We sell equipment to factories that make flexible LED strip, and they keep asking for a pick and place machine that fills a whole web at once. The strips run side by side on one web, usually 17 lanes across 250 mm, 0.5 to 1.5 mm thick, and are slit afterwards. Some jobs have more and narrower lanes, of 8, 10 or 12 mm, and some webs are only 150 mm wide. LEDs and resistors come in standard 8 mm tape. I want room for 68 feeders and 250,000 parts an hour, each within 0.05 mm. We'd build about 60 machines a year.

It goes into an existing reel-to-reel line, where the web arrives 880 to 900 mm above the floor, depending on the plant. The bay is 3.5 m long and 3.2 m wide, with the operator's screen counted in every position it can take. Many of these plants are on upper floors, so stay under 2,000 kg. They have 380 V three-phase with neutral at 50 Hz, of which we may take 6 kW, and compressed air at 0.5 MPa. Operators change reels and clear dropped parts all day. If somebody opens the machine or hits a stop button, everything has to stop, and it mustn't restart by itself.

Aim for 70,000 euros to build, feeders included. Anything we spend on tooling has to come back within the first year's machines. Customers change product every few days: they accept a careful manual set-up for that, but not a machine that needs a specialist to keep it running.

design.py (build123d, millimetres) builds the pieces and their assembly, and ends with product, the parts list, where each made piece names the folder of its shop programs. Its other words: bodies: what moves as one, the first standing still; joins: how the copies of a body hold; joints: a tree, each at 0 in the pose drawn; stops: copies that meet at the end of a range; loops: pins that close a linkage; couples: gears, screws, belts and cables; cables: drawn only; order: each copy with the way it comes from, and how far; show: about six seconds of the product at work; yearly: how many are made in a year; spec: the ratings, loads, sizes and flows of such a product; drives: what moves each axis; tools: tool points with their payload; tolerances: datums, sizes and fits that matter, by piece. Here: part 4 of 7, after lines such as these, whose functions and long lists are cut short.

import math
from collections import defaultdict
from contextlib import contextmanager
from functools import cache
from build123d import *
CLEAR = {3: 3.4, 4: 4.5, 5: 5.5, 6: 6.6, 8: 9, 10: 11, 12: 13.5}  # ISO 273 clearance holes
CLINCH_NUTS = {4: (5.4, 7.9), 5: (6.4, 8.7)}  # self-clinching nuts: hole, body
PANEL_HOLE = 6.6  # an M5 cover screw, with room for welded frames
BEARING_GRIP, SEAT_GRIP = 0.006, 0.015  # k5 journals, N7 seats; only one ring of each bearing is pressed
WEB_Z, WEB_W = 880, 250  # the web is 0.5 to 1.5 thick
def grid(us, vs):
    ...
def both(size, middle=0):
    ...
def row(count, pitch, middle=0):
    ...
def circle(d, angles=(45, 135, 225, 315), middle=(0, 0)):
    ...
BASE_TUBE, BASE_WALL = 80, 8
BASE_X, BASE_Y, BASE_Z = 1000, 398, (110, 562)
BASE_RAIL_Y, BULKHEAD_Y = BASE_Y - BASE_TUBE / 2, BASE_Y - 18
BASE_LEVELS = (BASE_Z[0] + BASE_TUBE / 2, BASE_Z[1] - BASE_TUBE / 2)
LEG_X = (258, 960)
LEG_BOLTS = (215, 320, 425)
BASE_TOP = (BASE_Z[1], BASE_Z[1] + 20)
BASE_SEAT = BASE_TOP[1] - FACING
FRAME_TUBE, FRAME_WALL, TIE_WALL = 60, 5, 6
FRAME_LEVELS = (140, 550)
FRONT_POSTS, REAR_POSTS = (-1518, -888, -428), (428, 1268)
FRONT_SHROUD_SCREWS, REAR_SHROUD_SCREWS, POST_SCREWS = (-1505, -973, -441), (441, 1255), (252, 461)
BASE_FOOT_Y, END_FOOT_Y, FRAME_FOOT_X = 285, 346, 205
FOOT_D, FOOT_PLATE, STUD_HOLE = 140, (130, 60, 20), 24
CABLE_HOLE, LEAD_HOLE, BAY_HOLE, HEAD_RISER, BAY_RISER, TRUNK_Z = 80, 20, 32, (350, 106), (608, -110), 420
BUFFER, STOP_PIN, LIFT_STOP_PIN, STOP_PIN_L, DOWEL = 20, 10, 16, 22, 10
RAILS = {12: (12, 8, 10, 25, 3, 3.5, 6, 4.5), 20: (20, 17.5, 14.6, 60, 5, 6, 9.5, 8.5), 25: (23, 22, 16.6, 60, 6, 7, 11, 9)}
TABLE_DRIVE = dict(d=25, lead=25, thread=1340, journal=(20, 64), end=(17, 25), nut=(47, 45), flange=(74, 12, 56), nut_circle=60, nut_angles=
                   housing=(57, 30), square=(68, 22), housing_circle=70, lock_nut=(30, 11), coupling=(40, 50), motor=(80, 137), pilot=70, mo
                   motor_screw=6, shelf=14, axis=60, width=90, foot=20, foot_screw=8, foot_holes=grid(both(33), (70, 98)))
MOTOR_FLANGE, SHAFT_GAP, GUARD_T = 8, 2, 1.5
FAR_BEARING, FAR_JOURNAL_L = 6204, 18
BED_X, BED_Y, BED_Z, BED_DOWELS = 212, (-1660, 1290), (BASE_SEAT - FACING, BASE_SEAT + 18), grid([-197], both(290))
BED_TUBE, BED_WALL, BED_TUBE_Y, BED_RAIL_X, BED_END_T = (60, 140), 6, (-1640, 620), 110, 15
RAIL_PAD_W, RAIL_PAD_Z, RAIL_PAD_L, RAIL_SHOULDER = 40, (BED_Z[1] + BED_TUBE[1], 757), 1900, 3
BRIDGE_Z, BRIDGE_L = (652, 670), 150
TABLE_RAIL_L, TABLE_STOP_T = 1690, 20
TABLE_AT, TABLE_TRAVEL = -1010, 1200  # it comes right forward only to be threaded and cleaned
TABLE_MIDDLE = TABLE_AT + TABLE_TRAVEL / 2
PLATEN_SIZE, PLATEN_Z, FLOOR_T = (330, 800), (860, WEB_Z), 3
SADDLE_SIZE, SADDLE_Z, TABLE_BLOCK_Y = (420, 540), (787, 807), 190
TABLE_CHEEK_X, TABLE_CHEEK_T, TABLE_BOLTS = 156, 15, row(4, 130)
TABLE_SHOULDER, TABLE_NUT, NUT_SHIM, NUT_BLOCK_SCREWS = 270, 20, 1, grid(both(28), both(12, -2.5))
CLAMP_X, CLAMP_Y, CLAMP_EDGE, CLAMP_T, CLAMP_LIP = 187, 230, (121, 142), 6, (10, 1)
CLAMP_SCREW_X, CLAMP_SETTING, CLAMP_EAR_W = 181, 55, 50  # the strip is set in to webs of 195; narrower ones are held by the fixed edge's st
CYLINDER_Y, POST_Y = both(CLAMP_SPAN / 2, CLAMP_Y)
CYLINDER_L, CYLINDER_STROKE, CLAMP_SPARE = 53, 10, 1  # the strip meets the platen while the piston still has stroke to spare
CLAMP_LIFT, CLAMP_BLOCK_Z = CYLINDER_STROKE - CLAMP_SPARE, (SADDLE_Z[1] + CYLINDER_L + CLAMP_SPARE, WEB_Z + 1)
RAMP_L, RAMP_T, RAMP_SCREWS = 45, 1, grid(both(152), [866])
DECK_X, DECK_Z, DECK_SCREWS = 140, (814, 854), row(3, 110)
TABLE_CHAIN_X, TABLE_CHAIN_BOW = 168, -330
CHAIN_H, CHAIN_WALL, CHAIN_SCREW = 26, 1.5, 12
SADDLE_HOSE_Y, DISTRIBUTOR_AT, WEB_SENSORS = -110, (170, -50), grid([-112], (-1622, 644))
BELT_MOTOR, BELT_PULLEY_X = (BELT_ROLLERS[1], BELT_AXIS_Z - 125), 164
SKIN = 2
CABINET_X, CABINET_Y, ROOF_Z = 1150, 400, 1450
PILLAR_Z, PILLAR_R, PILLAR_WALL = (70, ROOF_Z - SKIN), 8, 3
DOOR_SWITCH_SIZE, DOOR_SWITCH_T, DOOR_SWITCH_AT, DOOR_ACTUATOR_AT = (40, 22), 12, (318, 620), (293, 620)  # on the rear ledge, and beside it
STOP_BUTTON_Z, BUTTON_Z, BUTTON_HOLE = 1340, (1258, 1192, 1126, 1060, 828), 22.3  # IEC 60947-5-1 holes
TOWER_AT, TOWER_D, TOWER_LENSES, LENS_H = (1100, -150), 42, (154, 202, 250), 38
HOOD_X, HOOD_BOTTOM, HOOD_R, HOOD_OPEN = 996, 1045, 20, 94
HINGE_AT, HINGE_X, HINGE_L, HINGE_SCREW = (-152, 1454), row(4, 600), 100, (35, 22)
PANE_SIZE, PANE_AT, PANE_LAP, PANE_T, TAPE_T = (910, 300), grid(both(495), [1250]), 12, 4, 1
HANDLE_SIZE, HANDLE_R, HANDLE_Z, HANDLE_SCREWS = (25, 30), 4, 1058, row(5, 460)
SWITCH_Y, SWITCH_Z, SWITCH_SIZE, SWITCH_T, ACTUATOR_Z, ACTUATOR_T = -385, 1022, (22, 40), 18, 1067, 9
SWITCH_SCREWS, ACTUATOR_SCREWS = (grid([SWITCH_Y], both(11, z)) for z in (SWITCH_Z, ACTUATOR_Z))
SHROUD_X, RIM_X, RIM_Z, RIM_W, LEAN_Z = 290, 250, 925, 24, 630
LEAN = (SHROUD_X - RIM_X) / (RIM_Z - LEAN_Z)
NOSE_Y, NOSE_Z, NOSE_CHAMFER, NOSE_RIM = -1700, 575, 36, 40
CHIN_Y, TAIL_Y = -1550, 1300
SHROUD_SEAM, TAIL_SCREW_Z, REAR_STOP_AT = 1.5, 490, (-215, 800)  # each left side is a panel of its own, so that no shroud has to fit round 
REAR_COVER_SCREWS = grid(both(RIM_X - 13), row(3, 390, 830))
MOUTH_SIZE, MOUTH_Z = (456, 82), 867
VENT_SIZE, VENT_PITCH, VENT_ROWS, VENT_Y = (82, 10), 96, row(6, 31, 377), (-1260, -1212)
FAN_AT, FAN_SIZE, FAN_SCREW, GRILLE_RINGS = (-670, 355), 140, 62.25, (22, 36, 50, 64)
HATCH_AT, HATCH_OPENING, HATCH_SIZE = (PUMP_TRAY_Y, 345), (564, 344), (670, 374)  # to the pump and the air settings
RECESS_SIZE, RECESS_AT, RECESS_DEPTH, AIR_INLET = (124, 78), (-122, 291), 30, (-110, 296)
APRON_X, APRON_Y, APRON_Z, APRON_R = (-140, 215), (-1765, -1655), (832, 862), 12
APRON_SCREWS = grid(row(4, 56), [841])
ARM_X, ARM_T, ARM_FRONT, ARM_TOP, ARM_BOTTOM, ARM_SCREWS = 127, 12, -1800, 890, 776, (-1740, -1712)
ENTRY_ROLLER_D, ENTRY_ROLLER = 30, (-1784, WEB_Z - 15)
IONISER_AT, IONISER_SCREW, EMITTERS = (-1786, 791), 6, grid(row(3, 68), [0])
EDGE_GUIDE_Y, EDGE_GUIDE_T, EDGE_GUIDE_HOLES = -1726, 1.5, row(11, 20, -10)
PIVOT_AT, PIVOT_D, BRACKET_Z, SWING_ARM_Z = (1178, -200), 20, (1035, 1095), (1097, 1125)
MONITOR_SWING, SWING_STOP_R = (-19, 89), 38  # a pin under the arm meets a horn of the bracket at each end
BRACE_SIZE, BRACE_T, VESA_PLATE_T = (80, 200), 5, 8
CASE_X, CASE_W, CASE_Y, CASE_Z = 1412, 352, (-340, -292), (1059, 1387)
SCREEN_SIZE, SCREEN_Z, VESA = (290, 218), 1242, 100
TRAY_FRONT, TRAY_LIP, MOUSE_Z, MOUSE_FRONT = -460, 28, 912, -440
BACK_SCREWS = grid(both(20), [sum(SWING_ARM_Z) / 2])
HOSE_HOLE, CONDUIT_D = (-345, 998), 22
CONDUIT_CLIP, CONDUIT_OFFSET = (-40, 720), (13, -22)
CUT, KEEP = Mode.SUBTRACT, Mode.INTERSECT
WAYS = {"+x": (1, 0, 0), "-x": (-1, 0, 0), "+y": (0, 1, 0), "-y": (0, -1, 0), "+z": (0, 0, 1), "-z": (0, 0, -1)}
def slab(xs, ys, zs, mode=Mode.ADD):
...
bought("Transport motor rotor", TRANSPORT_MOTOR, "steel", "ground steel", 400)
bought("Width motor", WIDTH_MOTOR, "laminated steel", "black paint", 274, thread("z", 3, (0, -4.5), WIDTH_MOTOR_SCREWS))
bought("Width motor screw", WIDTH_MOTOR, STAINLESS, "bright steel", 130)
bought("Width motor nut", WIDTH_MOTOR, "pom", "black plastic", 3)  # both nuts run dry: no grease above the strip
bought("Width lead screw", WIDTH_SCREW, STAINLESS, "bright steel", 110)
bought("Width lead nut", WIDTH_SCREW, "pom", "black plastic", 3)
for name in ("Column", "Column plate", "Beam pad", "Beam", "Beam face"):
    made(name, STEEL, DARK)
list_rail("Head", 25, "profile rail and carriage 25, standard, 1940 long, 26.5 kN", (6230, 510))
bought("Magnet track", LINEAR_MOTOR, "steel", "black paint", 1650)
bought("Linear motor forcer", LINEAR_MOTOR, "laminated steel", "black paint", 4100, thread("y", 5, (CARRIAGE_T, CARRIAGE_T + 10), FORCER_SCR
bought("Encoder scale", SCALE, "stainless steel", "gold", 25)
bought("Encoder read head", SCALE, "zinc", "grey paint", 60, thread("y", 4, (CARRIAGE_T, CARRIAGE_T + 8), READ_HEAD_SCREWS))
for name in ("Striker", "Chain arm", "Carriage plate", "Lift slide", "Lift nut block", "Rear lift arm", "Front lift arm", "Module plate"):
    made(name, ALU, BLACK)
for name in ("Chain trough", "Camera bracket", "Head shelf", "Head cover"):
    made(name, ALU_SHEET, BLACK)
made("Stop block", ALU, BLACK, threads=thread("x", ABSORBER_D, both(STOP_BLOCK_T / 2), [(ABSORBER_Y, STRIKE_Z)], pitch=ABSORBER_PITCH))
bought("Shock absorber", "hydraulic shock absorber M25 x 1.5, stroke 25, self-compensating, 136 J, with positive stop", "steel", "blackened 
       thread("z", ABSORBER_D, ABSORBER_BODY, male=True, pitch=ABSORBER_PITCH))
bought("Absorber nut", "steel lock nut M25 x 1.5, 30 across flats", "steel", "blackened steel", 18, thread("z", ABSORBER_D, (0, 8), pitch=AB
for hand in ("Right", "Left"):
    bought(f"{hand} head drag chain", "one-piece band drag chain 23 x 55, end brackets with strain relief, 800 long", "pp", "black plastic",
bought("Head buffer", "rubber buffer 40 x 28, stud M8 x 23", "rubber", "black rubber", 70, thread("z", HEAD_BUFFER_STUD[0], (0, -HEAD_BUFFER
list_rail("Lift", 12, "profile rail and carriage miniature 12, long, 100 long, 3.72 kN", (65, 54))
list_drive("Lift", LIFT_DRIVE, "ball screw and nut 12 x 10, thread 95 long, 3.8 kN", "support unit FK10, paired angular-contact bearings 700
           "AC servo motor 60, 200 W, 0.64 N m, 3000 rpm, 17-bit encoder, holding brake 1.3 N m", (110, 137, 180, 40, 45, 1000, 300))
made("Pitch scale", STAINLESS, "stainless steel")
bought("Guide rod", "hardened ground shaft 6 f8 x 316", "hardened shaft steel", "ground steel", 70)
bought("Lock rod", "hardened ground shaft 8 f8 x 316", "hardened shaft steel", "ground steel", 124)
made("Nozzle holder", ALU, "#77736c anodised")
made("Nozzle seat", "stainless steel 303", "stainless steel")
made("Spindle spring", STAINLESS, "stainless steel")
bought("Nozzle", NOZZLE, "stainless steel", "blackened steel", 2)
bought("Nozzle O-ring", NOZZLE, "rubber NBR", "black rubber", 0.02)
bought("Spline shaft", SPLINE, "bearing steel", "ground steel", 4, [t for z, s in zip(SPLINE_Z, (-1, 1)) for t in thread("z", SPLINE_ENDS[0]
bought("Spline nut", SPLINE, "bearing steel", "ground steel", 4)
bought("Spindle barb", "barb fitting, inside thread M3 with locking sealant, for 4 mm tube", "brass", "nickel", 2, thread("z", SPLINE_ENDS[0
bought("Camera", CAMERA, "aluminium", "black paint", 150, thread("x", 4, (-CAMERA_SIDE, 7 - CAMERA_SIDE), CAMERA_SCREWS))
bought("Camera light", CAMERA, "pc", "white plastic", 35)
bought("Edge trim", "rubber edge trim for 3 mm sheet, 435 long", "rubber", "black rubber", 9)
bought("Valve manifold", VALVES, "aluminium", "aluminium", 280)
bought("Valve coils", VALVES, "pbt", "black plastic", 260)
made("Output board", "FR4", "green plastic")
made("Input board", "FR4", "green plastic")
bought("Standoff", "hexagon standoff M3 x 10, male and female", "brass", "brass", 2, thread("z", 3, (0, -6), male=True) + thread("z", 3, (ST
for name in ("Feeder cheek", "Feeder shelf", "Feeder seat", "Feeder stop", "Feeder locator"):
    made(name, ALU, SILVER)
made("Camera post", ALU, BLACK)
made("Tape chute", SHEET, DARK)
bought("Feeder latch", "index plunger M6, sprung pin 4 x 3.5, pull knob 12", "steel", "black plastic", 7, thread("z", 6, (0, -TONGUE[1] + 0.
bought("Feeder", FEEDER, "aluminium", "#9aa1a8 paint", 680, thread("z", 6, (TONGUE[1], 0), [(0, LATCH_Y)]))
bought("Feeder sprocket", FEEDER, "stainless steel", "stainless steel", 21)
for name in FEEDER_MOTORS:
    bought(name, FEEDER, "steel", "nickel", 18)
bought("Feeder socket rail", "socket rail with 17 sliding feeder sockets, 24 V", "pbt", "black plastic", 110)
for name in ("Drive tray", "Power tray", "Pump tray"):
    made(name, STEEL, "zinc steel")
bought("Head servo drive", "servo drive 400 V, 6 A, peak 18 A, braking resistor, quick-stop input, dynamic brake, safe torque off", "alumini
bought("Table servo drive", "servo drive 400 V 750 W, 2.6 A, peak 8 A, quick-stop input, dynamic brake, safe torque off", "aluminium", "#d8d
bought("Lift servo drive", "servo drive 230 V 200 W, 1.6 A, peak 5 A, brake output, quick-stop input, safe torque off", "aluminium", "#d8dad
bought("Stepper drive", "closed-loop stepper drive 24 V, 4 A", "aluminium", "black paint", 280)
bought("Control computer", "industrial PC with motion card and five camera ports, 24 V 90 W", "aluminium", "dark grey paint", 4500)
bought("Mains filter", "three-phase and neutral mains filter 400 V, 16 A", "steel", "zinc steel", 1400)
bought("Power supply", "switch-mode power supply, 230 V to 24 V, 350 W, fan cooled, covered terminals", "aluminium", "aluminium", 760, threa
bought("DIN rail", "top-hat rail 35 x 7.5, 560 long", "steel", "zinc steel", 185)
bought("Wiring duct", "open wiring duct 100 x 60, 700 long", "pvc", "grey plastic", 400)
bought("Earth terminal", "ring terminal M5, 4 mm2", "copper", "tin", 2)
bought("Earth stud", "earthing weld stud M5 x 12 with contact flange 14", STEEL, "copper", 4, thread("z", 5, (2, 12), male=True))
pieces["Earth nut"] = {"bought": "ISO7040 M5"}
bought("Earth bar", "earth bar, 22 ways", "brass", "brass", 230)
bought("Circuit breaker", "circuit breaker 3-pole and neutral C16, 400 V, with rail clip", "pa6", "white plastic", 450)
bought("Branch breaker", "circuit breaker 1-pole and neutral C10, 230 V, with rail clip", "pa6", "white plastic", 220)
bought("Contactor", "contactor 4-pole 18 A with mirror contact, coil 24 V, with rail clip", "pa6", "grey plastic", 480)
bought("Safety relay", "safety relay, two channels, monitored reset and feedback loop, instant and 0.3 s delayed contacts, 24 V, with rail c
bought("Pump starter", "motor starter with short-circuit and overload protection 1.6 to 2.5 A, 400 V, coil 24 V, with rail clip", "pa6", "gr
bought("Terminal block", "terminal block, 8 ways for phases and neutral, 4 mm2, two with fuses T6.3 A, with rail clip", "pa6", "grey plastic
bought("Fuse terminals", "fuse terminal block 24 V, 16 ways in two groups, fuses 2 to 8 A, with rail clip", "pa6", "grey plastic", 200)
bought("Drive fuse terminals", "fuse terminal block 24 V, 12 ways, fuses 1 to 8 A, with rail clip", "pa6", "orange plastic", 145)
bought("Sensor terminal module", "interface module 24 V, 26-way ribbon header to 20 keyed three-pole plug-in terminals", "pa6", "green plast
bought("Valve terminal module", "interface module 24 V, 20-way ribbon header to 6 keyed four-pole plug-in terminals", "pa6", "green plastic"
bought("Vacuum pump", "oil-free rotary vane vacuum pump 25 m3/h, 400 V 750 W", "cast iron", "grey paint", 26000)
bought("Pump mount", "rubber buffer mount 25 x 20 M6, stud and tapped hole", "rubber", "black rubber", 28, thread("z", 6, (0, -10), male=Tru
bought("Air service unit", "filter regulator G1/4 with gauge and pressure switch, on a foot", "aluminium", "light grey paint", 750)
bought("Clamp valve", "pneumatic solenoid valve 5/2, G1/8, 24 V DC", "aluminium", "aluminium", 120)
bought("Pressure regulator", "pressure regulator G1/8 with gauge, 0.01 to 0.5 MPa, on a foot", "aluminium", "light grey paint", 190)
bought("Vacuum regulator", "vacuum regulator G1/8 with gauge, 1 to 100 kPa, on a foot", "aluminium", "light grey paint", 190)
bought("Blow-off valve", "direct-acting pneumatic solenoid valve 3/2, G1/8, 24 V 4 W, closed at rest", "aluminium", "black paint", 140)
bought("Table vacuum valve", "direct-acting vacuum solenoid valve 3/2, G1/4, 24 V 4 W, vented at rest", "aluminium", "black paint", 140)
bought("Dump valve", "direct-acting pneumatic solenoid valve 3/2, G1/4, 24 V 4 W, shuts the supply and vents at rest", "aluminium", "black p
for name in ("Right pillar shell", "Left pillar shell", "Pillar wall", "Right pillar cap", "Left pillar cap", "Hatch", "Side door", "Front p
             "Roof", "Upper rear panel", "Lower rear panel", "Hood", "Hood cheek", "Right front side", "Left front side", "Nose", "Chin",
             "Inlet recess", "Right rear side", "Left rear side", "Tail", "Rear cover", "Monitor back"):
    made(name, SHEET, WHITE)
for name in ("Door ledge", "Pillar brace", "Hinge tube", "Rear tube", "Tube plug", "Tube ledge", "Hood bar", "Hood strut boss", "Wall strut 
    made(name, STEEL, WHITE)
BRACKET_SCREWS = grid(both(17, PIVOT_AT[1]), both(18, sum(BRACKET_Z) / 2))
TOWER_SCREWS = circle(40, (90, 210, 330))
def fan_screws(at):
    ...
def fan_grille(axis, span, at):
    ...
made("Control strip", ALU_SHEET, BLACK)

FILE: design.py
made("Window", "acrylic", "#0078ff clear")


@cache
def make_window():
    with BuildPart() as p:
        pad("z", (PANE_SIZE[0] + 2 * PANE_LAP, PANE_SIZE[1] + 2 * PANE_LAP), 20, (0, PANE_T))
    return p.part


bought("Glazing tape", "double-sided foam glazing tape 10 x 1", "foam", "black foam", 20)


@cache
def make_glazing_tape():
    with BuildPart() as p:
        pad("z", [size + 2 * PANE_LAP for size in PANE_SIZE], 20, (0, TAPE_T))
        window("z", [size + 2 * PANE_LAP - 20 for size in PANE_SIZE], 10, (0, TAPE_T))
    return p.part


made("Hood handle", "aluminium 6063-T6", BLUE)


@cache
def make_hood_handle():
    with BuildPart() as p:
        pad("x", HANDLE_SIZE, HANDLE_R, both(HOOD_X))
        bore("y", 5, (0, HANDLE_SIZE[0] / 2), grid(HANDLE_SCREWS, [0]))
    return p.part


for name in ("Hinge roof leaf", "Hinge hood leaf"):
    bought(name, "butt hinge 100 x 64 x 2, stainless, fixed pin", "stainless steel", "stainless steel", 65)


@cache
def make_hinge_roof_leaf():
    with BuildPart() as p:
        slab(both(HINGE_L / 2), (1, 32), (-4, -2))
        rod("x", 7.8, both(HINGE_L / 2))
        slab(both(25.2), both(4.5), both(4.5), CUT)
        rod("x", 4, both(26))
        bore("z", CLEAR[5], (-4, -2), grid(both(HINGE_SCREW[0]), [HINGE_SCREW[1]]))
    return p.part


@cache
def make_hinge_hood_leaf():
    with BuildPart() as p:
        slab(both(HINGE_L / 2), (-32, -4.5), (-4, -2))
        slab(both(25), (-5, -1), (-4, -2))
        rod("x", 7.8, both(25))
        bore("x", 4.1, both(25))
        bore("z", CLEAR[5], (-4, -2), grid(both(HINGE_SCREW[0]), [-HINGE_SCREW[1]]))
    return p.part


GAS_SPRING = "gas spring with eyes 8/18, stroke 200, length 485, 200 N"
bought("Gas spring tube", GAS_SPRING, STEEL, "black paint", 165)
bought("Gas spring rod", GAS_SPRING, "steel C35", "chrome", 115)


@cache
def make_gas_spring_tube():
    with BuildPart() as p:
        rod("x", 16, both(5))
        slab(both(5), both(6), (0, 20))
        rod("z", 18, (20, 262))
        bore("z", 8.2, (26, 262))
        bore("x", 8.1, both(5))
    return p.part


@cache
def make_gas_spring_rod():
    with BuildPart() as p:
        rod("x", 16, both(5))
        slab(both(5), both(6), (0, 20))
        rod("z", 8, (20, 257))
        bore("x", 8.1, both(5))
    return p.part

bought("Strut pin", "shoulder screw 8 x 12, M6, ISO 7379, 12.9, thread lock", "alloy steel", "blackened steel", 12, thread("z", 6, (0, -11), male=True))


@cache
def make_strut_pin():
    with BuildPart() as p:
        turned([(0, -11), (3, -11), (3, 0), (4, 0), (4, 12), (6.5, 12), (6.5, 17.5), (0, 17.5)])
        hexagon(4, (14.2, 17.5), CUT)
    return p.part


bought("Hood switch", "non-contact safety switch, two channels, 24 V", "pbt", "yellow plastic", 40)
bought("Switch actuator", "coded actuator for a non-contact safety switch, range 8 mm", "pbt", "yellow plastic", 15)
bought("Door switch", "low-profile non-contact safety switch, two channels, 24 V", "pbt", "yellow plastic", 15)
bought("Door actuator", "coded actuator for a low-profile non-contact safety switch, range 8 mm", "pbt", "yellow plastic", 14)


@cache
def make_door_switch():
    with BuildPart() as p:
        pad("z", DOOR_SWITCH_SIZE, 3, (0, DOOR_SWITCH_T))
        bore("z", CLEAR[4], (0, DOOR_SWITCH_T), grid(both(11), [0]))
    return p.part


@cache
def make_door_actuator():  # bonded to the door, so that it can't be taken off to cheat the switch
    with BuildPart() as p:
        pad("z", DOOR_SWITCH_SIZE, 3, (0, DOOR_SWITCH_T))
    return p.part


def make_hood_switch():
    with BuildPart() as p:
        pad("x", SWITCH_SIZE, 3, (-SWITCH_T, 0), [(SWITCH_Y, SWITCH_Z)])
        bore("x", CLEAR[4], (-SWITCH_T, 0), SWITCH_SCREWS)
    return p.part


def make_switch_actuator():
    with BuildPart() as p:
        pad("x", SWITCH_SIZE, 3, (-ACTUATOR_T, 0), [(SWITCH_Y, ACTUATOR_Z)])
        bore("x", CLEAR[3], (-ACTUATOR_T, 0), ACTUATOR_SCREWS)
    return p.part


# ---------------------------------------------------------------- Conveyor cabinet
SIDE_LINE = [(SHROUD_X, BASE_Z[0]), (SHROUD_X, LEAN_Z), (RIM_X, RIM_Z), (RIM_X - RIM_W, RIM_Z)]
SIDE_SKIN = (SHROUD_X - SKIN, SHROUD_X)
FRONT_SIDE_SCREWS = grid(FRONT_SHROUD_SCREWS, FRAME_LEVELS) + grid(FRONT_POSTS[1:], POST_SCREWS)
REAR_SIDE_SCREWS = grid(REAR_SHROUD_SCREWS, FRAME_LEVELS)
HATCH_SCREWS = grid(FRONT_POSTS[:2], POST_SCREWS)
VENTS = [(y, z) for k, z in enumerate(VENT_ROWS) for y in row(4, VENT_PITCH, VENT_Y[k % 2])]


def rim_relief(span):
    """Takes the side's rim away where an end panel's rim lies."""
    prism("y", [(RIM_X - 30, RIM_Z - 5 - 30 * LEAN), (RIM_X + 10, RIM_Z - 5 + 10 * LEAN), (RIM_X + 10, RIM_Z + 1), (RIM_X - 30, RIM_Z + 1)], span, CUT)


def between_sides(span):
    """Trims an end panel to the room between the two leaning sides."""
    low, knee, top = SHROUD_X - SKIN, LEAN_Z - 0.5, RIM_Z - 2 * SKIN
    half = [(low, BASE_Z[0]), (low, knee), (low - (top - knee) * LEAN, top), (low - (top - knee) * LEAN, RIM_Z)]
    prism("y", half + [(SHROUD_SEAM - x, z) for x, z in half[::-1]], span, KEEP)


@cache
def make_right_front_side():
    with BuildPart() as p:
        fold("y", SIDE_LINE, SKIN, (NOSE_Y, -CABINET_Y))
        prism("x", [(NOSE_Y, BASE_Z[0]), (CHIN_Y, BASE_Z[0]), (CHIN_Y, NOSE_Z), (NOSE_Y + NOSE_CHAMFER, NOSE_Z), (NOSE_Y, NOSE_Z + NOSE_CHAMFER)], SIDE_SKIN, CUT)
        rim_relief((NOSE_Y, NOSE_Y + NOSE_RIM + 0.5))
        window("x", VENT_SIZE, 5, SIDE_SKIN, VENTS)
        fan_grille("x", SIDE_SKIN, FAN_AT)
        bore("x", PANEL_HOLE, SIDE_SKIN, FRONT_SIDE_SCREWS)
    return p.part


@cache
def make_left_front_side():
    with BuildPart() as p:
        add(make_right_front_side())
        window("x", HATCH_OPENING, 8, SIDE_SKIN, [HATCH_AT])
        bore("x", PANEL_HOLE, SIDE_SKIN, HATCH_SCREWS[:2])
        mirror(about=Plane.YZ, mode=Mode.REPLACE)
    return p.part


def make_hatch():
    with BuildPart() as p:
        pad("x", HATCH_SIZE, 12, (-SKIN, 0), [HATCH_AT])
        window("x", VENT_SIZE, 5, (-SKIN, 0), VENTS)
        bore("x", PANEL_HOLE, (-SKIN, 0), HATCH_SCREWS)
    return p.part


@cache
def make_nose():
    with BuildPart() as p:
        fold("x", [(NOSE_Y + NOSE_RIM, RIM_Z), (NOSE_Y, RIM_Z), (NOSE_Y, NOSE_Z + NOSE_CHAMFER), (NOSE_Y + NOSE_CHAMFER, NOSE_Z), (CHIN_Y, NOSE_Z)], SKIN, both(SHROUD_X))
        between_sides((NOSE_Y, CHIN_Y))
        window("y", MOUTH_SIZE, 28, (NOSE_Y, NOSE_Y + SKIN), [(0, MOUTH_Z)])
    return p.part


@cache
def make_chin():
    with BuildPart() as p:
        slab((SHROUD_SEAM - SIDE_SKIN[0], SIDE_SKIN[0]), (0, SKIN), (BASE_Z[0], NOSE_Z + SKIN))
        window("y", RECESS_SIZE, 3, (0, SKIN), [RECESS_AT])
    return p.part


@cache
def make_inlet_recess():
    x0, x1 = both(RECESS_SIZE[0] / 2 + SKIN, RECESS_AT[0])
    with BuildPart() as p:
        fold("z", [(x1, 0), (x1, RECESS_DEPTH), (x0, RECESS_DEPTH), (x0, 0)], SKIN, both(RECESS_SIZE[1] / 2 + 30, RECESS_AT[1]))
        bore("y", 16.3, (RECESS_DEPTH - SKIN, RECESS_DEPTH), [AIR_INLET])
    return p.part


@cache
def make_right_rear_side():
    with BuildPart() as p:
        fold("y", SIDE_LINE, SKIN, (CABINET_Y, TAIL_Y))
        rim_relief((TAIL_Y - NOSE_RIM - 0.5, TAIL_Y))
        bore("x", PANEL_HOLE, SIDE_SKIN, REAR_SIDE_SCREWS)
        bore("z", CLINCH_NUTS[5][0], (RIM_Z - SKIN, RIM_Z), REAR_COVER_SCREWS[3:])
    return p.part


@cache
def make_left_rear_side():
    return other_hand(make_right_rear_side())


@cache
def make_tail():
    with BuildPart() as p:
        fold("x", [(TAIL_Y, BASE_Z[0]), (TAIL_Y, RIM_Z), (TAIL_Y - NOSE_RIM, RIM_Z)], SKIN, both(SHROUD_X))
        between_sides((TAIL_Y - NOSE_RIM, TAIL_Y))
        window("y", (WEB_W + 50, 30), 10, (TAIL_Y - SKIN, TAIL_Y), [(0, WEB_Z)])
        bore("y", PANEL_HOLE, (TAIL_Y - SKIN, TAIL_Y), grid(both(LEG_X[0]), [TAIL_SCREW_Z]))
        bore("y", BUTTON_HOLE, (TAIL_Y - SKIN, TAIL_Y), [REAR_STOP_AT])
    return p.part


@cache
def make_rear_cover():  # fixed guard over the belt, the width drive and the end of the table's stroke
    with BuildPart() as p:
        y0, y1 = CABINET_Y + 4, TAIL_Y - NOSE_RIM
        pad("z", (2 * RIM_X - 6, y1 - y0), 8, (0, SKIN), [(0, (y0 + y1) / 2)])
        bore("z", PANEL_HOLE, (0, SKIN), REAR_COVER_SCREWS)
    return p.part


# ---------------------------------------------------------------- Entry guide
made("Entry apron", ALU, "#8c8578 anodised")


@cache
def make_entry_apron():
    (y0, y1), (z0, z1) = APRON_Y, APRON_Z
    with BuildPart() as p:
        prism("x", [(y0, z0), (y1, z0), (y1, z1), (y0, z1, APRON_R)], APRON_X)
        bore("y", 6, (y1 - 18, y1), APRON_SCREWS)
        bore("z", 5, (z1 - 16, z1), grid(both(ARM_X + ARM_T / 2), ARM_SCREWS))
        bore("z", 4, (z1 - 10, z1), grid(EDGE_GUIDE_HOLES, [EDGE_GUIDE_Y]))
    return p.part


made("Edge guide", STAINLESS, "stainless steel")


@cache
def make_edge_guide():  # set to the web's width by its slot and the apron's row of holes
    with BuildPart() as p:
        x0, x1 = EDGE_GUIDE_HOLES[-2:]
        fold("y", [(x0 - 8, APRON_Z[1]), (ARM_X, APRON_Z[1]), (ARM_X, ARM_TOP)], EDGE_GUIDE_T, both(22))
        window("z", (2 * (x1 - x0) + CLEAR[4], CLEAR[4]), CLEAR[4], (APRON_Z[1], ARM_TOP), [(x1, 0)])
    return p.part


for name in ("Right entry arm", "Left entry arm"):
    made(name, ALU, "#4a453d anodised")
ENTRY_SEAT = BEARINGS[688][2]  # H7


@cache
def make_right_entry_arm():
    knee, root = APRON_Y[0] - 5, NOSE_Y + 25
    with BuildPart() as p:
        prism("x", [(ARM_FRONT, ARM_BOTTOM, 8), (knee, ARM_BOTTOM, 8), (knee, APRON_Z[1], 6), (root, APRON_Z[1]), (root, ARM_TOP, 8), (ARM_FRONT, ARM_TOP, 20)], (0, ARM_T))
        bore("x", ENTRY_SEAT, (0, BEARINGS[688][3]), [ENTRY_ROLLER])
        bore("x", 13, (0, BEARINGS[688][3] + 1.5), [ENTRY_ROLLER])
        lead_in("-x", ENTRY_SEAT, 0, [ENTRY_ROLLER], 0.3)
        bore("x", CLEAR[4], (0, ARM_T), grid([IONISER_AT[0]], both(IONISER_SCREW, IONISER_AT[1])))
        bore("z", CLEAR[5], (APRON_Z[1], ARM_TOP), grid([ARM_T / 2], ARM_SCREWS))
    return p.part


@cache
def make_left_entry_arm():
    return other_hand(make_right_entry_arm())


def roller(d, half, shoulder, seat, journal, ends, crown=None):
    """A roller of diameter d, with a shoulder out to the bearings' seat, and journals out to its two ends."""
    def side(end):
        r = (journal + BEARING_GRIP) / 2
        barrel = [(d / 2, half - crown[1]), (d / 2 - crown[0], half - 0.5 + crown[0])] if crown else [(d / 2, half - 0.5)]
        return [*barrel, (d / 2 - 0.5, half), (shoulder / 2, half), (shoulder / 2, seat), (r, seat), (r, end - 0.5), (r - 0.5, end), (0, end)]
    turned([(r, -z) for r, z in side(ends[0])[::-1]] + side(ends[1]))


made("Entry roller", "stainless steel 303", "polished stainless steel")
ENTRY_ROLLER_STEPS = (ARM_X - 1.5, 10.4, ARM_X, BEARINGS[688][0])


@cache
def make_entry_roller():
    with BuildPart() as p:
        roller(ENTRY_ROLLER_D, *ENTRY_ROLLER_STEPS, [ARM_X + BEARINGS[688][3]] * 2)
    return p.part


IONISER = "ionising bar 254 long, three emitters, 24 V 3 W"
bought("Ioniser bar", IONISER, "abs", "black plastic", 160, [t for s in (-1, 1) for t in thread("x", 4, (s * ARM_X, s * (ARM_X - 10)), grid([0], both(IONISER_SCREW)))]
       + thread("z", 8, (13, 5), EMITTERS))
bought("Ioniser emitter", IONISER, "pom", "#d8d48a plastic", 5, thread("z", 8, (0, -7), male=True))


@cache
def make_ioniser_bar():
    with BuildPart() as p:
        pad("x", (24, 26), 4, both(ARM_X))
        bore("z", 8, (5, 13), EMITTERS)
        for s in (-1, 1):
            slab((s * (ARM_X - 24), s * ARM_X), both(8), (10, 36))
            bore("x", 4, (s * ARM_X, s * (ARM_X - 10)), grid([0], both(IONISER_SCREW)))
    return p.part


@cache
def make_ioniser_emitter():
    with BuildPart() as p:
        turned([(0, -7), (4, -7), (4, 0), (8, 0), (13, 5), (13, 20), (9, 20), (5, 8), (0, 8)])
    return p.part


# ---------------------------------------------------------------- Monitor
for name in ("Monitor bracket", "Monitor arm", "Monitor plate"):
    made(name, ALU, WHITE)
for name in ("Monitor bezel", "Monitor case"):
    made(name, SHEET, BLUE)
CASE_SCREWS = grid([sum(CASE_Y) / 2], both(70, SCREEN_Z))
VESA_HOLES = grid(both(VESA / 2), both(VESA / 2, SCREEN_Z))  # VESA 100
VESA_PLATE_Y = (CASE_Y[1] + SKIN, CASE_Y[1] + SKIN + VESA_PLATE_T)


@cache
def make_monitor_bracket():
    x, y = PIVOT_AT
    with BuildPart() as p:
        def horn(end, r):
            angle, s = MONITOR_SWING[end], 2 * end - 1
            return circle(LIFT_STOP_PIN, [angle + 90 * s], circle(2 * r, [angle], PIVOT_AT)[0])[0]
        front, rear = horn(0, SWING_STOP_R + 6), horn(1, SWING_STOP_R + 6)
        prism("z", [(CABINET_X, y - 34), (front[0], y - 34, 5), front, (*horn(0, 24), 7), (horn(0, 24)[0], horn(1, 24)[1], 15), (*horn(1, 24), 7), rear, (CABINET_X, rear[1])], BRACKET_Z)
        bore("x", 6, (CABINET_X, CABINET_X + 18), BRACKET_SCREWS)
        bore("z", 16, (BRACKET_Z[1] - 32, BRACKET_Z[1]), [PIVOT_AT])
    return p.part


@cache
def make_monitor_arm():
    (x, y), back = PIVOT_AT, VESA_PLATE_Y[1]
    with BuildPart() as p:
        prism("z", [(x - 18, y - 18, 16), (CASE_X - 30, y - 18, 12), (CASE_X - 30, back), (CASE_X + 30, back), (CASE_X + 30, y + 18, 40), (x - 18, y + 18, 16)], SWING_ARM_Z)
        bore("z", PIVOT_D, SWING_ARM_Z, [PIVOT_AT])  # bored
        bore("z", 10, (SWING_ARM_Z[0], SWING_ARM_Z[0] + 19), [(x + SWING_STOP_R, y)])
        bore("y", 6, (back, back + 20), [(CASE_X + u, z) for u, z in BACK_SCREWS])
    return p.part


def make_monitor_plate():
    low, top = SWING_ARM_Z[0], SCREEN_Z + VESA / 2 + 15
    with BuildPart() as p:
        pad("y", (VESA + 30, top - low), 10, VESA_PLATE_Y, [(0, (low + top) / 2)])
        bore("y", CLEAR[4], VESA_PLATE_Y, VESA_HOLES)
        bore("y", CLEAR[6], VESA_PLATE_Y, BACK_SCREWS)
    return p.part


bought("Monitor pivot", "shoulder screw 20 x 30, M16, ISO 7379, 12.9, thread lock", "alloy steel", "blackened steel", 175, thread("z", 16, (0, -22), male=True))
bought("Friction washer", "rubber friction washer 20.2 x 35 x 2.4", "rubber", "black rubber", 2)


@cache
def make_monitor_pivot():
    with BuildPart() as p:
        turned([(0, -22), (8, -22), (8, 0), (9.98, 0), (9.98, 30), (15, 30), (15, 44), (0, 44)])
        hexagon(10, (36, 44), CUT)
    return p.part


@cache
def make_friction_washer():
    with BuildPart() as p:
        rod("z", 35, (0, 2.4))
        bore("z", PIVOT_D + 0.2, (0, 2.4))
    return p.part


@cache
def make_monitor_bezel():
    half, (z0, z1) = CASE_W / 2, CASE_Z
    with BuildPart() as p:
        fold("x", [(TRAY_FRONT, z0 + TRAY_LIP), (TRAY_FRONT, z0), (CASE_Y[0] + SKIN, z0), (CASE_Y[0] + SKIN, z1)], SKIN, both(half + 8))
        prism("y", [(-half - 8, z0), (half + 8, z0), (half + 8, z0 + TRAY_LIP), (half, z0 + TRAY_LIP), (half, z1, 22), (-half, z1, 22), (-half, z0 + TRAY_LIP), (-half - 8, z0 + TRAY_LIP)],
              (TRAY_FRONT, CASE_Y[1]), KEEP)
        window("y", SCREEN_SIZE, 8, CASE_Y, [(0, SCREEN_Z)])
    return p.part


@cache
def make_monitor_case():
    half, low = CASE_W / 2, CASE_Z[0] + TRAY_LIP
    with BuildPart() as p:
        fold("y", [(half, low), (half, CASE_Z[1]), (-half, CASE_Z[1]), (-half, low)], SKIN, (CASE_Y[0] + SKIN, CASE_Y[1]), 20)
        bore("x", CLEAR[4], both(half), CASE_SCREWS)
    return p.part


@cache
def make_monitor_back():
    half, back = CASE_W / 2, (CASE_Y[1], CASE_Y[1] + SKIN)
    with BuildPart() as p:
        fold("x", [(MOUSE_FRONT, MOUSE_Z + 16), (MOUSE_FRONT, MOUSE_Z), (back[1], MOUSE_Z), (back[1], CASE_Z[1])], SKIN, both(half))
        prism("y", [(-half, MOUSE_Z), (half, MOUSE_Z), (half, CASE_Z[1], 22), (-half, CASE_Z[1], 22)], (MOUSE_FRONT, back[1]), KEEP)
        bore("y", 22, back, grid(row(8, 42), row(3, 42, MOUSE_Z + 80)))
        bore("y", CLEAR[4], back, VESA_HOLES)
        bore("y", CLEAR[6], back, BACK_SCREWS)
    return p.part


DISPLAY_X = CASE_W / 2 - SKIN
bought("Display", "open-frame touch monitor 15 inch, 24 V 20 W", "glass", "#8fe8f4 plastic", 2600,
       thread("y", 4, (CASE_Y[1], CASE_Y[1] - 8), VESA_HOLES) + [t for s in (-1, 1) for t in thread("x", 4, (s * DISPLAY_X, s * (DISPLAY_X - 8)), CASE_SCREWS)])


@cache
def make_display():
    with BuildPart() as p:
        pad("y", (2 * DISPLAY_X, SCREEN_SIZE[1] + 26), 4, (CASE_Y[0] + SKIN + 0.5, CASE_Y[1]), [(0, SCREEN_Z)])
        bore("y", 4, (CASE_Y[1] - 8, CASE_Y[1]), VESA_HOLES)
        for s in (-1, 1):
            bore("x", 4, (s * DISPLAY_X, s * (DISPLAY_X - 8)), CASE_SCREWS)
    return p.part


bought("Keyboard", "compact USB keyboard", "abs", "black plastic", 420)
bought("Mouse", "USB mouse", "abs", "black plastic", 90)


@cache
def make_keyboard():
    with BuildPart() as p:
        pad("z", (330, 108), 6, (0, 24))
        with Locations((0, 0, 27)):
            with GridLocations(19, 19, 16, 5):
                Box(16, 16, 6)
    return p.part


@cache
def make_mouse():
    with BuildPart() as p:
        pad("z", (110, 62), 28, (0, 36))
        fillet(p.edges().group_by(Axis.Z)[-1], 24)
    return p.part


# ---------------------------------------------------------------- Controls and fittings on the covers
STOP_BUTTON = "emergency stop button 22 mm, 40 mm head, twist release, 2 NC, with yellow collar 60"
PUSH_BUTTON = "stainless operator button for a 22 mm hole, 1 NO, 24 V, plug-in terminal"
bought("Emergency stop body", STOP_BUTTON, "pa6", "yellow plastic", 42, thread("z", 22, (0, -14), male=True, pitch=1))
bought("Emergency stop head", STOP_BUTTON, "pa6", "red plastic", 14)
bought("Push button", PUSH_BUTTON, STAINLESS, "stainless steel", 34, thread("z", 22, (0, -16), male=True, pitch=1))
bought("Red push button", PUSH_BUTTON + ", red", STAINLESS, "red plastic", 34, thread("z", 22, (0, -16), male=True, pitch=1))
bought("Button nut", "panel nut M22 x 1", "brass", "nickel", 5, thread("z", 22, (0, 3), pitch=1))
bought("Wrist strap socket", "panel socket 4 mm, M12 x 1", "brass", "grey plastic", 9, thread("z", 12, (0, -12), male=True, pitch=1))
bought("Socket nut", "panel nut M12 x 1", "brass", "nickel", 1.4, thread("z", 12, (0, 3), pitch=1))
bought("Air inlet", "bulkhead push-in fitting M16 x 1, 10 mm tube", "brass", "black plastic", 35, thread("z", 16, (0, -14), male=True, pitch=1))
bought("Inlet nut", "panel nut M16 x 1", "brass", "nickel", 3, thread("z", 16, (0, 3), pitch=1))
bought("Mains gland", "cable gland M25 x 1.5, cable 9 to 17 mm, nylon, IP68", "pa6", "light grey plastic", 19, thread("z", 25, (0, -9), male=True, pitch=1.5))
bought("Gland nut", "locknut M25 x 1.5", "pa6", "light grey plastic", 3, thread("z", 25, (0, 6), pitch=1.5))
bought("Hose grommet", "rubber grommet for a hole of 32, bore 24", "rubber", "black rubber", 6)


@cache
def make_emergency_stop_body():
    with BuildPart() as p:
        turned([(0, -47), (10, -47), (10, -14), (11, -14), (11, 0), (30, 0), (30, 2), (15, 2), (15, 11), (0, 11)])
    return p.part


@cache
def make_emergency_stop_head():
    with BuildPart() as p:
        turned([(0, 11), (11, 11), (11, 20), (20, 22), (20, 36), (0, 36)])
        fillet(p.edges().filter_by(GeomType.CIRCLE).group_by(Axis.Z)[-1], 7)
    return p.part


@cache
def make_push_button():
    with BuildPart() as p:
        turned([(0, -30), (10, -30), (10, -16), (11, -16), (11, 0), (12.5, 0), (12.5, 1.2), (11, 2.2), (9, 2.2), (9, 1.2), (8.5, 1.2), (8.5, 2.5), (0, 2.5)])
    return p.part


def make_red_push_button():
    return make_push_button()


def panel_nut(d, flats, height=3):
    with BuildPart() as p:
        hexagon(flats, (0, height))
        bore("z", d, (0, height))
    return p.part


@cache
def make_button_nut():
    return panel_nut(22, 25)


@cache
def make_socket_nut():
    return panel_nut(12, 14)


@cache
def make_inlet_nut():
    return panel_nut(16, 19)


@cache
def make_gland_nut():
    return panel_nut(25, 32, 6)


@cache
def make_wrist_strap_socket():
    with BuildPart() as p:
        turned([(0, -20), (3, -20), (3, -12), (6, -12), (6, 0), (9, 0), (8, 4), (2, 4), (2, -16), (0, -16)])
    return p.part


@cache
def make_air_inlet():
    with BuildPart() as p:
        turned([(5, -20), (7.5, -20), (7.5, -14), (8, -14), (8, 0), (9, 0), (9, 14), (5, 14)])
        hexagon(19, (0, 5))
        bore("z", 10, (-20, 14))
    return p.part


@cache
def make_mains_gland():
    with BuildPart() as p:
        rod("z", 25, (-9, 30))
        hexagon(30, (0, 7))
        hexagon(30, (13, 25))
        bore("z", 15, (-9, 30))
    return p.part


@cache
def make_hose_grommet():
    return grommet(32, CONDUIT_D + 2, SKIN, 4)


bought("Conduit clip", "P-clip for a 22 mm conduit, 15 wide, M5", "steel", "zinc steel", 14)


def make_conduit_clip():
    with BuildPart() as p:
        rod("z", CONDUIT_D + 3, both(7.5), [CONDUIT_OFFSET])
        slab((0, 2), (CONDUIT_OFFSET[1], 8), both(7.5))
        bore("z", CONDUIT_D + 0.2, both(7.5), [CONDUIT_OFFSET])
        bore("x", CLEAR[5], (0, 2))
    return p.part


ISOLATOR = "main switch disconnector, 3-pole and neutral, 400 V 32 A, panel mounted, lockable, with terminal covers"
bought("Isolator body", ISOLATOR, "pa6", "black plastic", 170, thread("z", 4, (-SKIN, -14), grid(both(24), both(24))))
bought("Isolator knob", ISOLATOR, "abs", "red plastic", 36)


@cache
def make_isolator_body():
    with BuildPart() as p:
        pad("z", (58, 58), 3, (-50, -SKIN))
        rod("z", 8, (-SKIN, 0))
        bore("z", 4, (-14, -SKIN), grid(both(24), both(24)))
    return p.part


@cache
def make_isolator_knob():
    with BuildPart() as p:
        pad("z", (64, 64), 4, (0, 6))
        rod("z", 38, (6, 12))
        pad("z", (12, 44), 5, (12, 32))
        bore("z", CLEAR[4], (0, 6), grid(both(24), both(24)))
    return p.part


TOWER = "signal tower 42, three tiers on a pole, 24 V 5 W"
bought("Signal tower", TOWER, "pc", "white plastic", 260)
for colour, finish in (("Green", "#2fa850 plastic"), ("Amber", "#f0a050 plastic"), ("Red", "#c8404a plastic")):
    bought(f"{colour} lens", TOWER, "pc", finish, 20)


@cache
def make_signal_tower():
    with BuildPart() as p:
        turned([(0, 0), (26, 0), (26, 4), (14, 4), (12, 22), (9, 22), (9, 104), (TOWER_D / 2, 110), (TOWER_D / 2, 298), (TOWER_D / 2 - 4, 302), (0, 302)])
        for z in TOWER_LENSES:
            turned([(17, z), (22, z), (22, z + LENS_H), (17, z + LENS_H)], CUT)
        bore("z", CLEAR[4], (0, 4), TOWER_SCREWS)
    return p.part


@cache
def make_lens():
    with BuildPart() as p:
        rod("z", TOWER_D, (0, LENS_H))
        bore("z", 34, (0, LENS_H))
    return p.part


FAN = "axial fan 140 x 140 x 25, 24 V 4 W, with M4 inserts and plug"
bought("Fan frame", FAN, "pbt", "black plastic", 116, thread("z", 4, (0, 10), fan_screws((0, 0))))
bought("Fan rotor", FAN, "pbt", "light grey plastic", 80)


@cache
def make_fan_frame():
    with BuildPart() as p:
        pad("z", (FAN_SIZE, FAN_SIZE), 7, (0, 25))
        bore("z", 135, (0, 25))
        rod("z", 44, (0, 4))
        with Locations((0, 0, 2)):
            for angle in (45, 135):
                Box(138, 5, 4, rotation=(0, 0, angle))
        bore("z", 4, (0, 25), fan_screws((0, 0)))
    return p.part


@cache
def make_fan_rotor():
    with BuildPart() as p:
        rod("z", 44, (4, 24))
        with Locations((0, 0, 14.5)):
            with PolarLocations(41, 7):
                Box(46, 22, 1.5, rotation=(40, 0, 0))
    return p.part


# ---------------------------------------------------------------- Fitting: places, bodies and joins, in the order of assembly
places, bodies, joins, order, earthed = defaultdict(list), defaultdict(list, frame=[]), [], [], []
fitting = {"body": "frame", "frame": Location(), "steps": order}
HERE, HALF_TURN = Location(), Rot(0, 0, 180)
SIDES = {"right": 1, "left": -1}


def toward(sign, axis):
    return ("+" if sign > 0 else "-") + axis


def heading(side):
    return [round(v, 6) for v in (fitting["frame"] * Pos(*WAYS[side])).position - fitting["frame"].position]


def copies(piece, spots=(HERE,), body=None):
    names = []
    for place in spots:
        places[piece].append(fitting["frame"] * place)
        names.append(f"{piece}-{len(places[piece])}")
    bodies[body or fitting["body"]] += names
    return names


def step(names, side, travel=60):
    fitting["steps"].append({"put": list(names), "from": heading(side), "travel": travel})
    return names


def put(piece, spots=(HERE,), side="+z", travel=60, body=None):
    return step(copies(piece, spots, body), side, travel)


def screws(kind, d, length, side, level, spots, body=None, travel=None):
    """Screws whose heads bear at that level, and lie to that side of it. Those that a drive turns or shakes have a locking patch."""
    shaken = (body or fitting["body"]) not in ("frame", "hood", "monitor")
    piece = f"{kind} screw M{d}x{length}" + ", thread lock" * shaken
    pieces[piece] = {"bought": f"{dict(Cap='ISO4762', Button='ISO7380', Set='ISO4026')[kind]} M{d}x{length}"}
    return put(piece, facing(side, level, spots), side, travel or length + 2, body)


def join(kind, these, those):
    joins.extend([a, b, kind] for a in these for b in those)


def clinch_nuts(d, side, level, spots, sheet):
    """Nuts that are pressed into that side of the sheet."""
    pieces[f"Clinch nut M{d}"] = {"bought": f"CLINCH M{d}"}
    join("press", put(f"Clinch nut M{d}", facing(side, level, spots), side, 5), sheet)


def earth_point(name, sheet, place):
    """A stud that is welded on before coating, and masked, with its ring terminal and lock nut."""
    earthed.append(name)
    with within(place):
        join("weld", sheet, put("Earth stud", travel=5))
        put("Earth terminal", [Pos(0, 0, 2)], travel=15)
        put("Earth nut", [Pos(0, 0, 3)], travel=15)


def bearing(number, spots, side, turning, travel=20):
    rings = [copies(f"Bearing {number} inner ring", [s], turning) + copies(f"Bearing {number} outer ring", [s]) for s in spots]
    for pair in rings:
        step(pair, side, travel)
    return [r[0] for r in rings], [r[1] for r in rings]


@contextmanager
def within(frame=HERE, body=None):
    before = dict(fitting)
    fitting.update(frame=before["frame"] * frame, body=body or before["body"])
    yield
    fitting.update(before)


@contextmanager
def bench(name, side="+z", travel=300):
    """What is fitted inside is built aside, and then brought in as one."""
    outer, fitting["steps"] = fitting["steps"], []
    yield
    outer.append({"group": name, "steps": fitting["steps"]})
    fitting["steps"] = outer
    step(["@" + name], side, travel)


def by_way_of(*moves):
    """The last step's way in has these further moves, counted from its place outward."""
    last = fitting["steps"][-1]
    travel = last.pop("travel")
    last["path"] = [[v * travel for v in last.pop("from")], *moves]

def fit_feet(spots):
    put("Foot nut", facing("-z", BASE_Z[0] - FOOT_PLATE[2], spots), "-z")
    put("Levelling foot", facing("+z", 0, spots), "-z", 80)


with bench("base"):
    front_rails = put("Base bottom rail", [Pos(0, -BASE_RAIL_Y, BASE_LEVELS[0])])
    stations = [s * x for x in LEG_X for s in (-1, 1)]
    leg_turns = {x: Rot(0, 0, math.copysign(90, x)) for x in both(LEG_X[1])}
    legs = put("Base leg", [Pos(x, -BASE_RAIL_Y) * leg_turns.get(x, HERE) for x in stations])
    front_rails += put("Base top rail", [Pos(0, -BASE_RAIL_Y, BASE_LEVELS[1])])
    join("weld", legs, front_rails)
    ties = [put("Base tie", [Pos(x, 0, z) for x in stations], "+y") for z in BASE_LEVELS]
    rear_rails = put("Base bottom rail", [Pos(0, BASE_RAIL_Y, BASE_LEVELS[0]) * HALF_TURN], "+y")
    legs = put("Base leg", [Pos(x, BASE_RAIL_Y) * leg_turns.get(x, HALF_TURN) for x in stations], "+y")
    rear_rails += put("Base top rail", [Pos(0, BASE_RAIL_Y, BASE_LEVELS[1]) * HALF_TURN], "+y")
    join("weld", legs, rear_rails)
    for level, front, rear in zip(ties, front_rails, rear_rails):
        join("weld", level, [front, rear])
    join("weld", put("Base floor", [Pos(0, 0, BASE_Z[0] + BASE_TUBE)], travel=100), ties[0][:2])
    by_way_of((1400, 0, 0))
    for s, rails in ((-1, front_rails), (1, rear_rails)):
        join("weld", put("Bulkhead", [Pos(0, s * BULKHEAD_Y)], toward(s, "y")), rails)
    join("weld", put("Base top"), [front_rails[1], rear_rails[1]])
    for x, tie in zip(stations[:2], ties[0]):
        join("weld", put("Foot plate", facing("+z", BASE_Z[0], grid([x], both(BASE_FOOT_Y))), "-z"), [tie])
    for y, rail in zip(both(END_FOOT_Y), (front_rails[0], rear_rails[0])):
        join("weld", put("Foot plate", [Pos(x, y, BASE_Z[0]) for x in both(LEG_X[1])], "-z"), [rail])
    earth_point("base", legs[:1], *facing("-x", -LEG_X[0] - BASE_OUT, [(BASE_RAIL_Y, 440)]))
    fit_feet(grid(both(LEG_X[0]), both(BASE_FOOT_Y)) + grid(both(LEG_X[1]), both(END_FOOT_Y)))
for piece, (x, y) in (("Riser grommet", HEAD_RISER), ("Bay grommet", BAY_RISER)):
    join("snap", put(piece, [Pos(s * x, y, BASE_TOP[1]) * Rot(0, 0, 90 - 90 * s) for s in (-1, 1)]), ["Base top-1"])
for s in (-1, 1):
    put("Wall grommet", facing(toward(s, "y"), s * (BULKHEAD_Y + PILLAR_WALL / 2), [(0, TRUNK_Z)]), toward(s, "y"), 10)

for end, posts_y, sign in (("Front", FRONT_POSTS, -1), ("Rear", REAR_POSTS, 1)):
    outer_y = max(posts_y, key=abs)
    with bench(f"{end.lower()} conveyor frame", toward(sign, "y")):
        for x in both(LEG_X[0]):
            rails = put(f"{end} frame rail", [Pos(x, 0, FRAME_LEVELS[0])], "+x")
            posts = put("Frame post", [Pos(x, y) * (HERE if sign < 0 else HALF_TURN) for y in posts_y], "+x")
            rails += put(f"{end} frame rail", [Pos(x, 0, FRAME_LEVELS[1])], "+x")
            join("weld", posts, rails)
            if x < 0:
                ties = [put("Frame tie", [Pos(0, y, z) for y in posts_y], "+x") for z in FRAME_LEVELS]
            for level, rail in zip(ties, rails):
                join("weld", level, [rail])
        feet = grid(both(FRAME_FOOT_X), [outer_y])
        join("weld", put("Foot plate", facing("+z", BASE_Z[0], feet), "-z"), [ties[0][posts_y.index(outer_y)]])
        fit_feet(feet)
    screws("Cap", 8, 16, toward(sign, "y"), sign * (BASE_Y + FRAME_WALL), grid(both(LEG_X[0]), LEG_BOLTS), travel=FRAME_TUBE + 30)


def fit_drive(axis, drive, frame, turning, nut_body, nut_at, block_place=HERE, far_bearing=None):
    """Bracket, fixed bearing, ball screw with its nut block and far bearing, coupling and servo."""
    top, (square, flange_t), seat, m = motor_level(drive), drive["square"], drive["housing"][1], drive["screw"]
    with within(frame):
        put(f"{axis} drive bracket")
        step(copies(f"{axis} bearing housing") + copies(f"{axis} bearing rings", body=turning), "+z", seat + 1)
        by_way_of([v * 2 * square for v in heading("-y")])
        screws("Cap", m, {4: 20, 6: 35}[m], "+z", seat + flange_t, circle(drive["housing_circle"]))
        with bench(turning, "-z", 120):
            screw = copies(f"{axis} ball screw", body=turning)
            step(screw + copies(f"{axis} ball nut", [Pos(0, 0, nut_at)], nut_body), "+z")
            put(f"{axis} nut block", [frame.inverse() * block_place], "-z", 150, nut_body)
            screws("Cap", m, {4: 20, 6: 25}[m], "+z", nut_at + drive["flange"][1], nut_holes(drive), nut_body)
            if far_bearing:  # pressed on while the screw's bare drive end can stand on the anvil
                inner, _ = bearing(far_bearing, facing("-z", -drive["thread"]), "-z", turning)
                join("press", inner, screw)
                join("snap", put("Shaft circlip", facing("-z", -drive["thread"] - BEARINGS[far_bearing][3]), "-z", 10, turning), screw)
        put(f"{axis} coupling", travel=100, body=turning)
        step(copies(f"{axis} servo", [Pos(0, 0, top)]) + copies(f"{axis} servo rotor", [Pos(0, 0, top)], turning), "+z")
        screws("Cap", drive["motor_screw"], {4: 16, 6: 20}[m], "+z", top + MOTOR_FLANGE, circle(drive["motor_circle"]))
        for spot, (d, _) in zip(coupling_screws(drive), (drive["end"], drive["shaft"])):
            for side in ("-x", "-y"):
                screws("Set", m, 8, side, -d / 2 - 8, [spot], turning)


def fit_guard(axis, drive, frame):
    with within(frame):
        put(f"{axis} coupling guard", side="-y", travel=100)
        screws("Button", 4, 8, "-y", -drive["width"] / 2 - GUARD_T, guard_screws(drive))


# Bed
with bench("bed"):
    bed_plate, bed_tubes = put("Bed plate"), put("Bed tube", [Pos(x, 0, BED_Z[1] + BED_TUBE[1] / 2) for x in both(BED_RAIL_X)])
    join("weld", bed_plate + put("Bed bridge", [Pos(0, TABLE_SHOULDER + 84), Pos(0, TABLE_SCREW_END - 10)], travel=120), bed_tubes)
    for x, bed_tube in zip(both(BED_RAIL_X), bed_tubes):
        join("weld", put("Rail pad", [Pos(x, TABLE_MIDDLE)]), [bed_tube])
    join("weld", put("Bed end", [Pos(0, y) for y in BED_ENDS], travel=200), bed_tubes)
    join("weld", put("Deck bridge"), bed_tubes)
screws("Cap", 6, 30, "+z", BED_Z[1], BED_SCREWS)
join("press", put("Dowel", facing("+z", BASE_SEAT - 15, BED_DOWELS)), ["Base top-1"])
put("Entry apron", side="-y")
screws("Cap", 6, 25, "+y", BED_TUBE_Y[0], APRON_SCREWS)

# Table
ALONG_Y, TABLE_DRIVE_AT = Rot(0, 0, 90), Pos(0, TABLE_SHOULDER, TABLE_AXIS_Z) * Rot(-90, 0, 0)
for x in both(BED_RAIL_X):
    put("Table rail", [Pos(x, TABLE_MIDDLE, RAIL_PAD_Z[1]) * ALONG_Y])
    screws("Cap", 5, 20, "+z", RAIL_PAD_Z[1] + RAILS[20][1] - RAILS[20][-1], grid([x], rail_holes(20, TABLE_RAIL_L, TABLE_MIDDLE)))
    for y in both(TABLE_BLOCK_Y, TABLE_AT)[::-1]:
        put("Table rail carriage", [Pos(x, y, RAIL_PAD_Z[1]) * ALONG_Y], "-y", y - TABLE_MIDDLE + TABLE_RAIL_L / 2 + 60, "table")
with bench("table drive"):
    fit_drive("Table", TABLE_DRIVE, TABLE_DRIVE_AT, "table screw", "table", TABLE_AT + TABLE_NUT - TABLE_SHOULDER, Pos(0, TABLE_AT), FAR_BEARING)
    put("Screw end block", [Pos(0, TABLE_SCREW_END, TABLE_AXIS_Z)], "-y")
screws("Cap", 8, 30, "+z", BRIDGE_Z[1] + TABLE_DRIVE["foot"], [(x, TABLE_SHOULDER + z) for x, z in TABLE_DRIVE["foot_holes"]] + grid(both(50), [TABLE_SCREW_END - 10]))
fit_guard("Table", TABLE_DRIVE, TABLE_DRIVE_AT)
for s in (-1, 1):
    with within(Pos(0, TABLE_MIDDLE + s * TABLE_STOP_Y)):
        inward = toward(-s, "y")
        put("Table stop")
        screws("Cap", 8, 60, "+z", RAIL_PAD_Z[1] + 50, grid(both(BED_RAIL_X), [0]))
        put("Buffer", facing(inward, -s * TABLE_STOP_T / 2, grid(both(70), [SADDLE_MIDDLE])), inward, 20)
        put("Limit sensor", facing(inward, -s * TABLE_STOP_T / 2, [(0, SADDLE_MIDDLE)]), inward, 30)
put("Table drag chain", [Pos(TABLE_CHAIN_X, TABLE_CHAIN_BOW, BED_Z[1]) * ALONG_Y], "+x")
screws("Button", 5, 10, "+z", BED_Z[1] + 3, grid(both(CHAIN_SCREW, TABLE_CHAIN_X), [TABLE_MIDDLE]))
with within(Pos(0, TABLE_AT), "table"):
    put("Nut shim", [Pos(0, 0, SADDLE_Z[0])])
    with bench("saddle"):
        join("glue", put("Saddle"), put("Guide bush", facing("+z", SADDLE_Z[0], grid(both(CLAMP_X), both(POST_Y))), "-z", 80))  # retaining compound
        for hand, s in SIDES.items():
            for y in both(CYLINDER_Y):
                with within(Pos(s * CLAMP_X, y) * (HERE if y > 0 else HALF_TURN)):
                    step(copies("Clamp cylinder", [Pos(0, 0, SADDLE_Z[1])]) + copies("Clamp piston rod", [Pos(0, 0, SADDLE_Z[1] + CLAMP_SPARE)], f"{hand} clamp"), "+z")
                    screws("Cap", 5, 25, "-z", SADDLE_Z[0] + 5.5, CYLINDER_SCREWS)
        put("Air distributor", side="-z")
        screws("Cap", 5, 30, "-z", SADDLE_Z[0] - 20, DISTRIBUTOR_SCREWS)
    screws("Cap", 5, 25, "+z", SADDLE_Z[1], TABLE_BLOCK_SCREWS)
    screws("Cap", 8, 35, "+z", SADDLE_Z[1], NUT_BLOCK_SCREWS)
    screws("Button", 5, 12, "-z", SADDLE_Z[0] - 3, grid(both(CHAIN_SCREW, TABLE_CHAIN_X), [0]))
    put("Table cheek", [Pos(x, 0) for x in both(TABLE_CHEEK_X)])
for name, spot in zip(("Entry deck", "Deck"), WEB_SENSORS):
    with bench(name.lower()):
        put(name)
        put("Web sensor", facing("+z", DECK_Z[1], [spot]))
        put("Sensor nut", facing("-z", DECK_Z[1] - SKIN, [spot]), "-z")
screws("Button", 5, 10, "+z", DECK_Z[1], grid(DECK_SCREWS, BED_ENDS + SEAM_SCREWS))
with within(Pos(0, TABLE_AT), "table"):
    join("glue", put("Platen floor", [Pos(0, 0, PLATEN_Z[0])]), put("Platen"))  # the bonded floor closes the vacuum grooves
    screws("Cap", 6, 80, "+z", WEB_Z - 7, grid(both(TABLE_CHEEK_X), TABLE_BOLTS))
    put("Vacuum fitting", facing("+x", PLATEN_SIZE[0] / 2, [PLATEN_PORT]), "+x")
    for hand, turn in (("right", HERE), ("left", HALF_TURN)):
        with within(turn * Pos(0, -PLATEN_SIZE[1] / 2)):
            put("Platen ramp")
            screws("Button", 4, 8, "-y", -RAMP_T, RAMP_SCREWS)
        with within(turn, f"{hand} clamp"):
            put("Guide post", facing("+z", CLAMP_BLOCK_Z[0], grid([CLAMP_X], both(POST_Y))), travel=80)
            put("Clamp block", [Pos(0, y) for y in both(CLAMP_Y)])
            screws("Cap", 6, 20, "+z", CLAMP_BLOCK_Z[1] - 10, grid([CLAMP_X], both(CYLINDER_Y) + both(POST_Y)))
            put("Clamp strip", [Pos(0, 0, WEB_Z)])
            screws("Button", 6, 16, "+z", WEB_Z + CLAMP_T, grid([CLAMP_SCREW_X], both(CLAMP_Y)))


# Belt conveyor and width guide
def fit_belt_drive(belt, place, sign, pulleys):
    """The belt is laid round both pulleys, and the three slide onto the shafts together."""
    side = toward(sign, "x")
    hubs = facing(side, sign * BELT_PULLEY_X, [spot for _, spot, _, _, _ in pulleys])
    with bench(belt.lower(), side, 40):
        for hub, (piece, _, _, _, body) in zip(hubs, pulleys):
            put(piece, [hub], side, body=body)
        put(belt, [place], side)
    for hub, (_, _, shaft, length, body) in zip(hubs, pulleys):
        with within(hub, body):
            for axis, s in PULLEY_SCREWS:
                screws("Set", 4, length, toward(s, axis), s * (shaft / 2 + length), [(0, 4)])
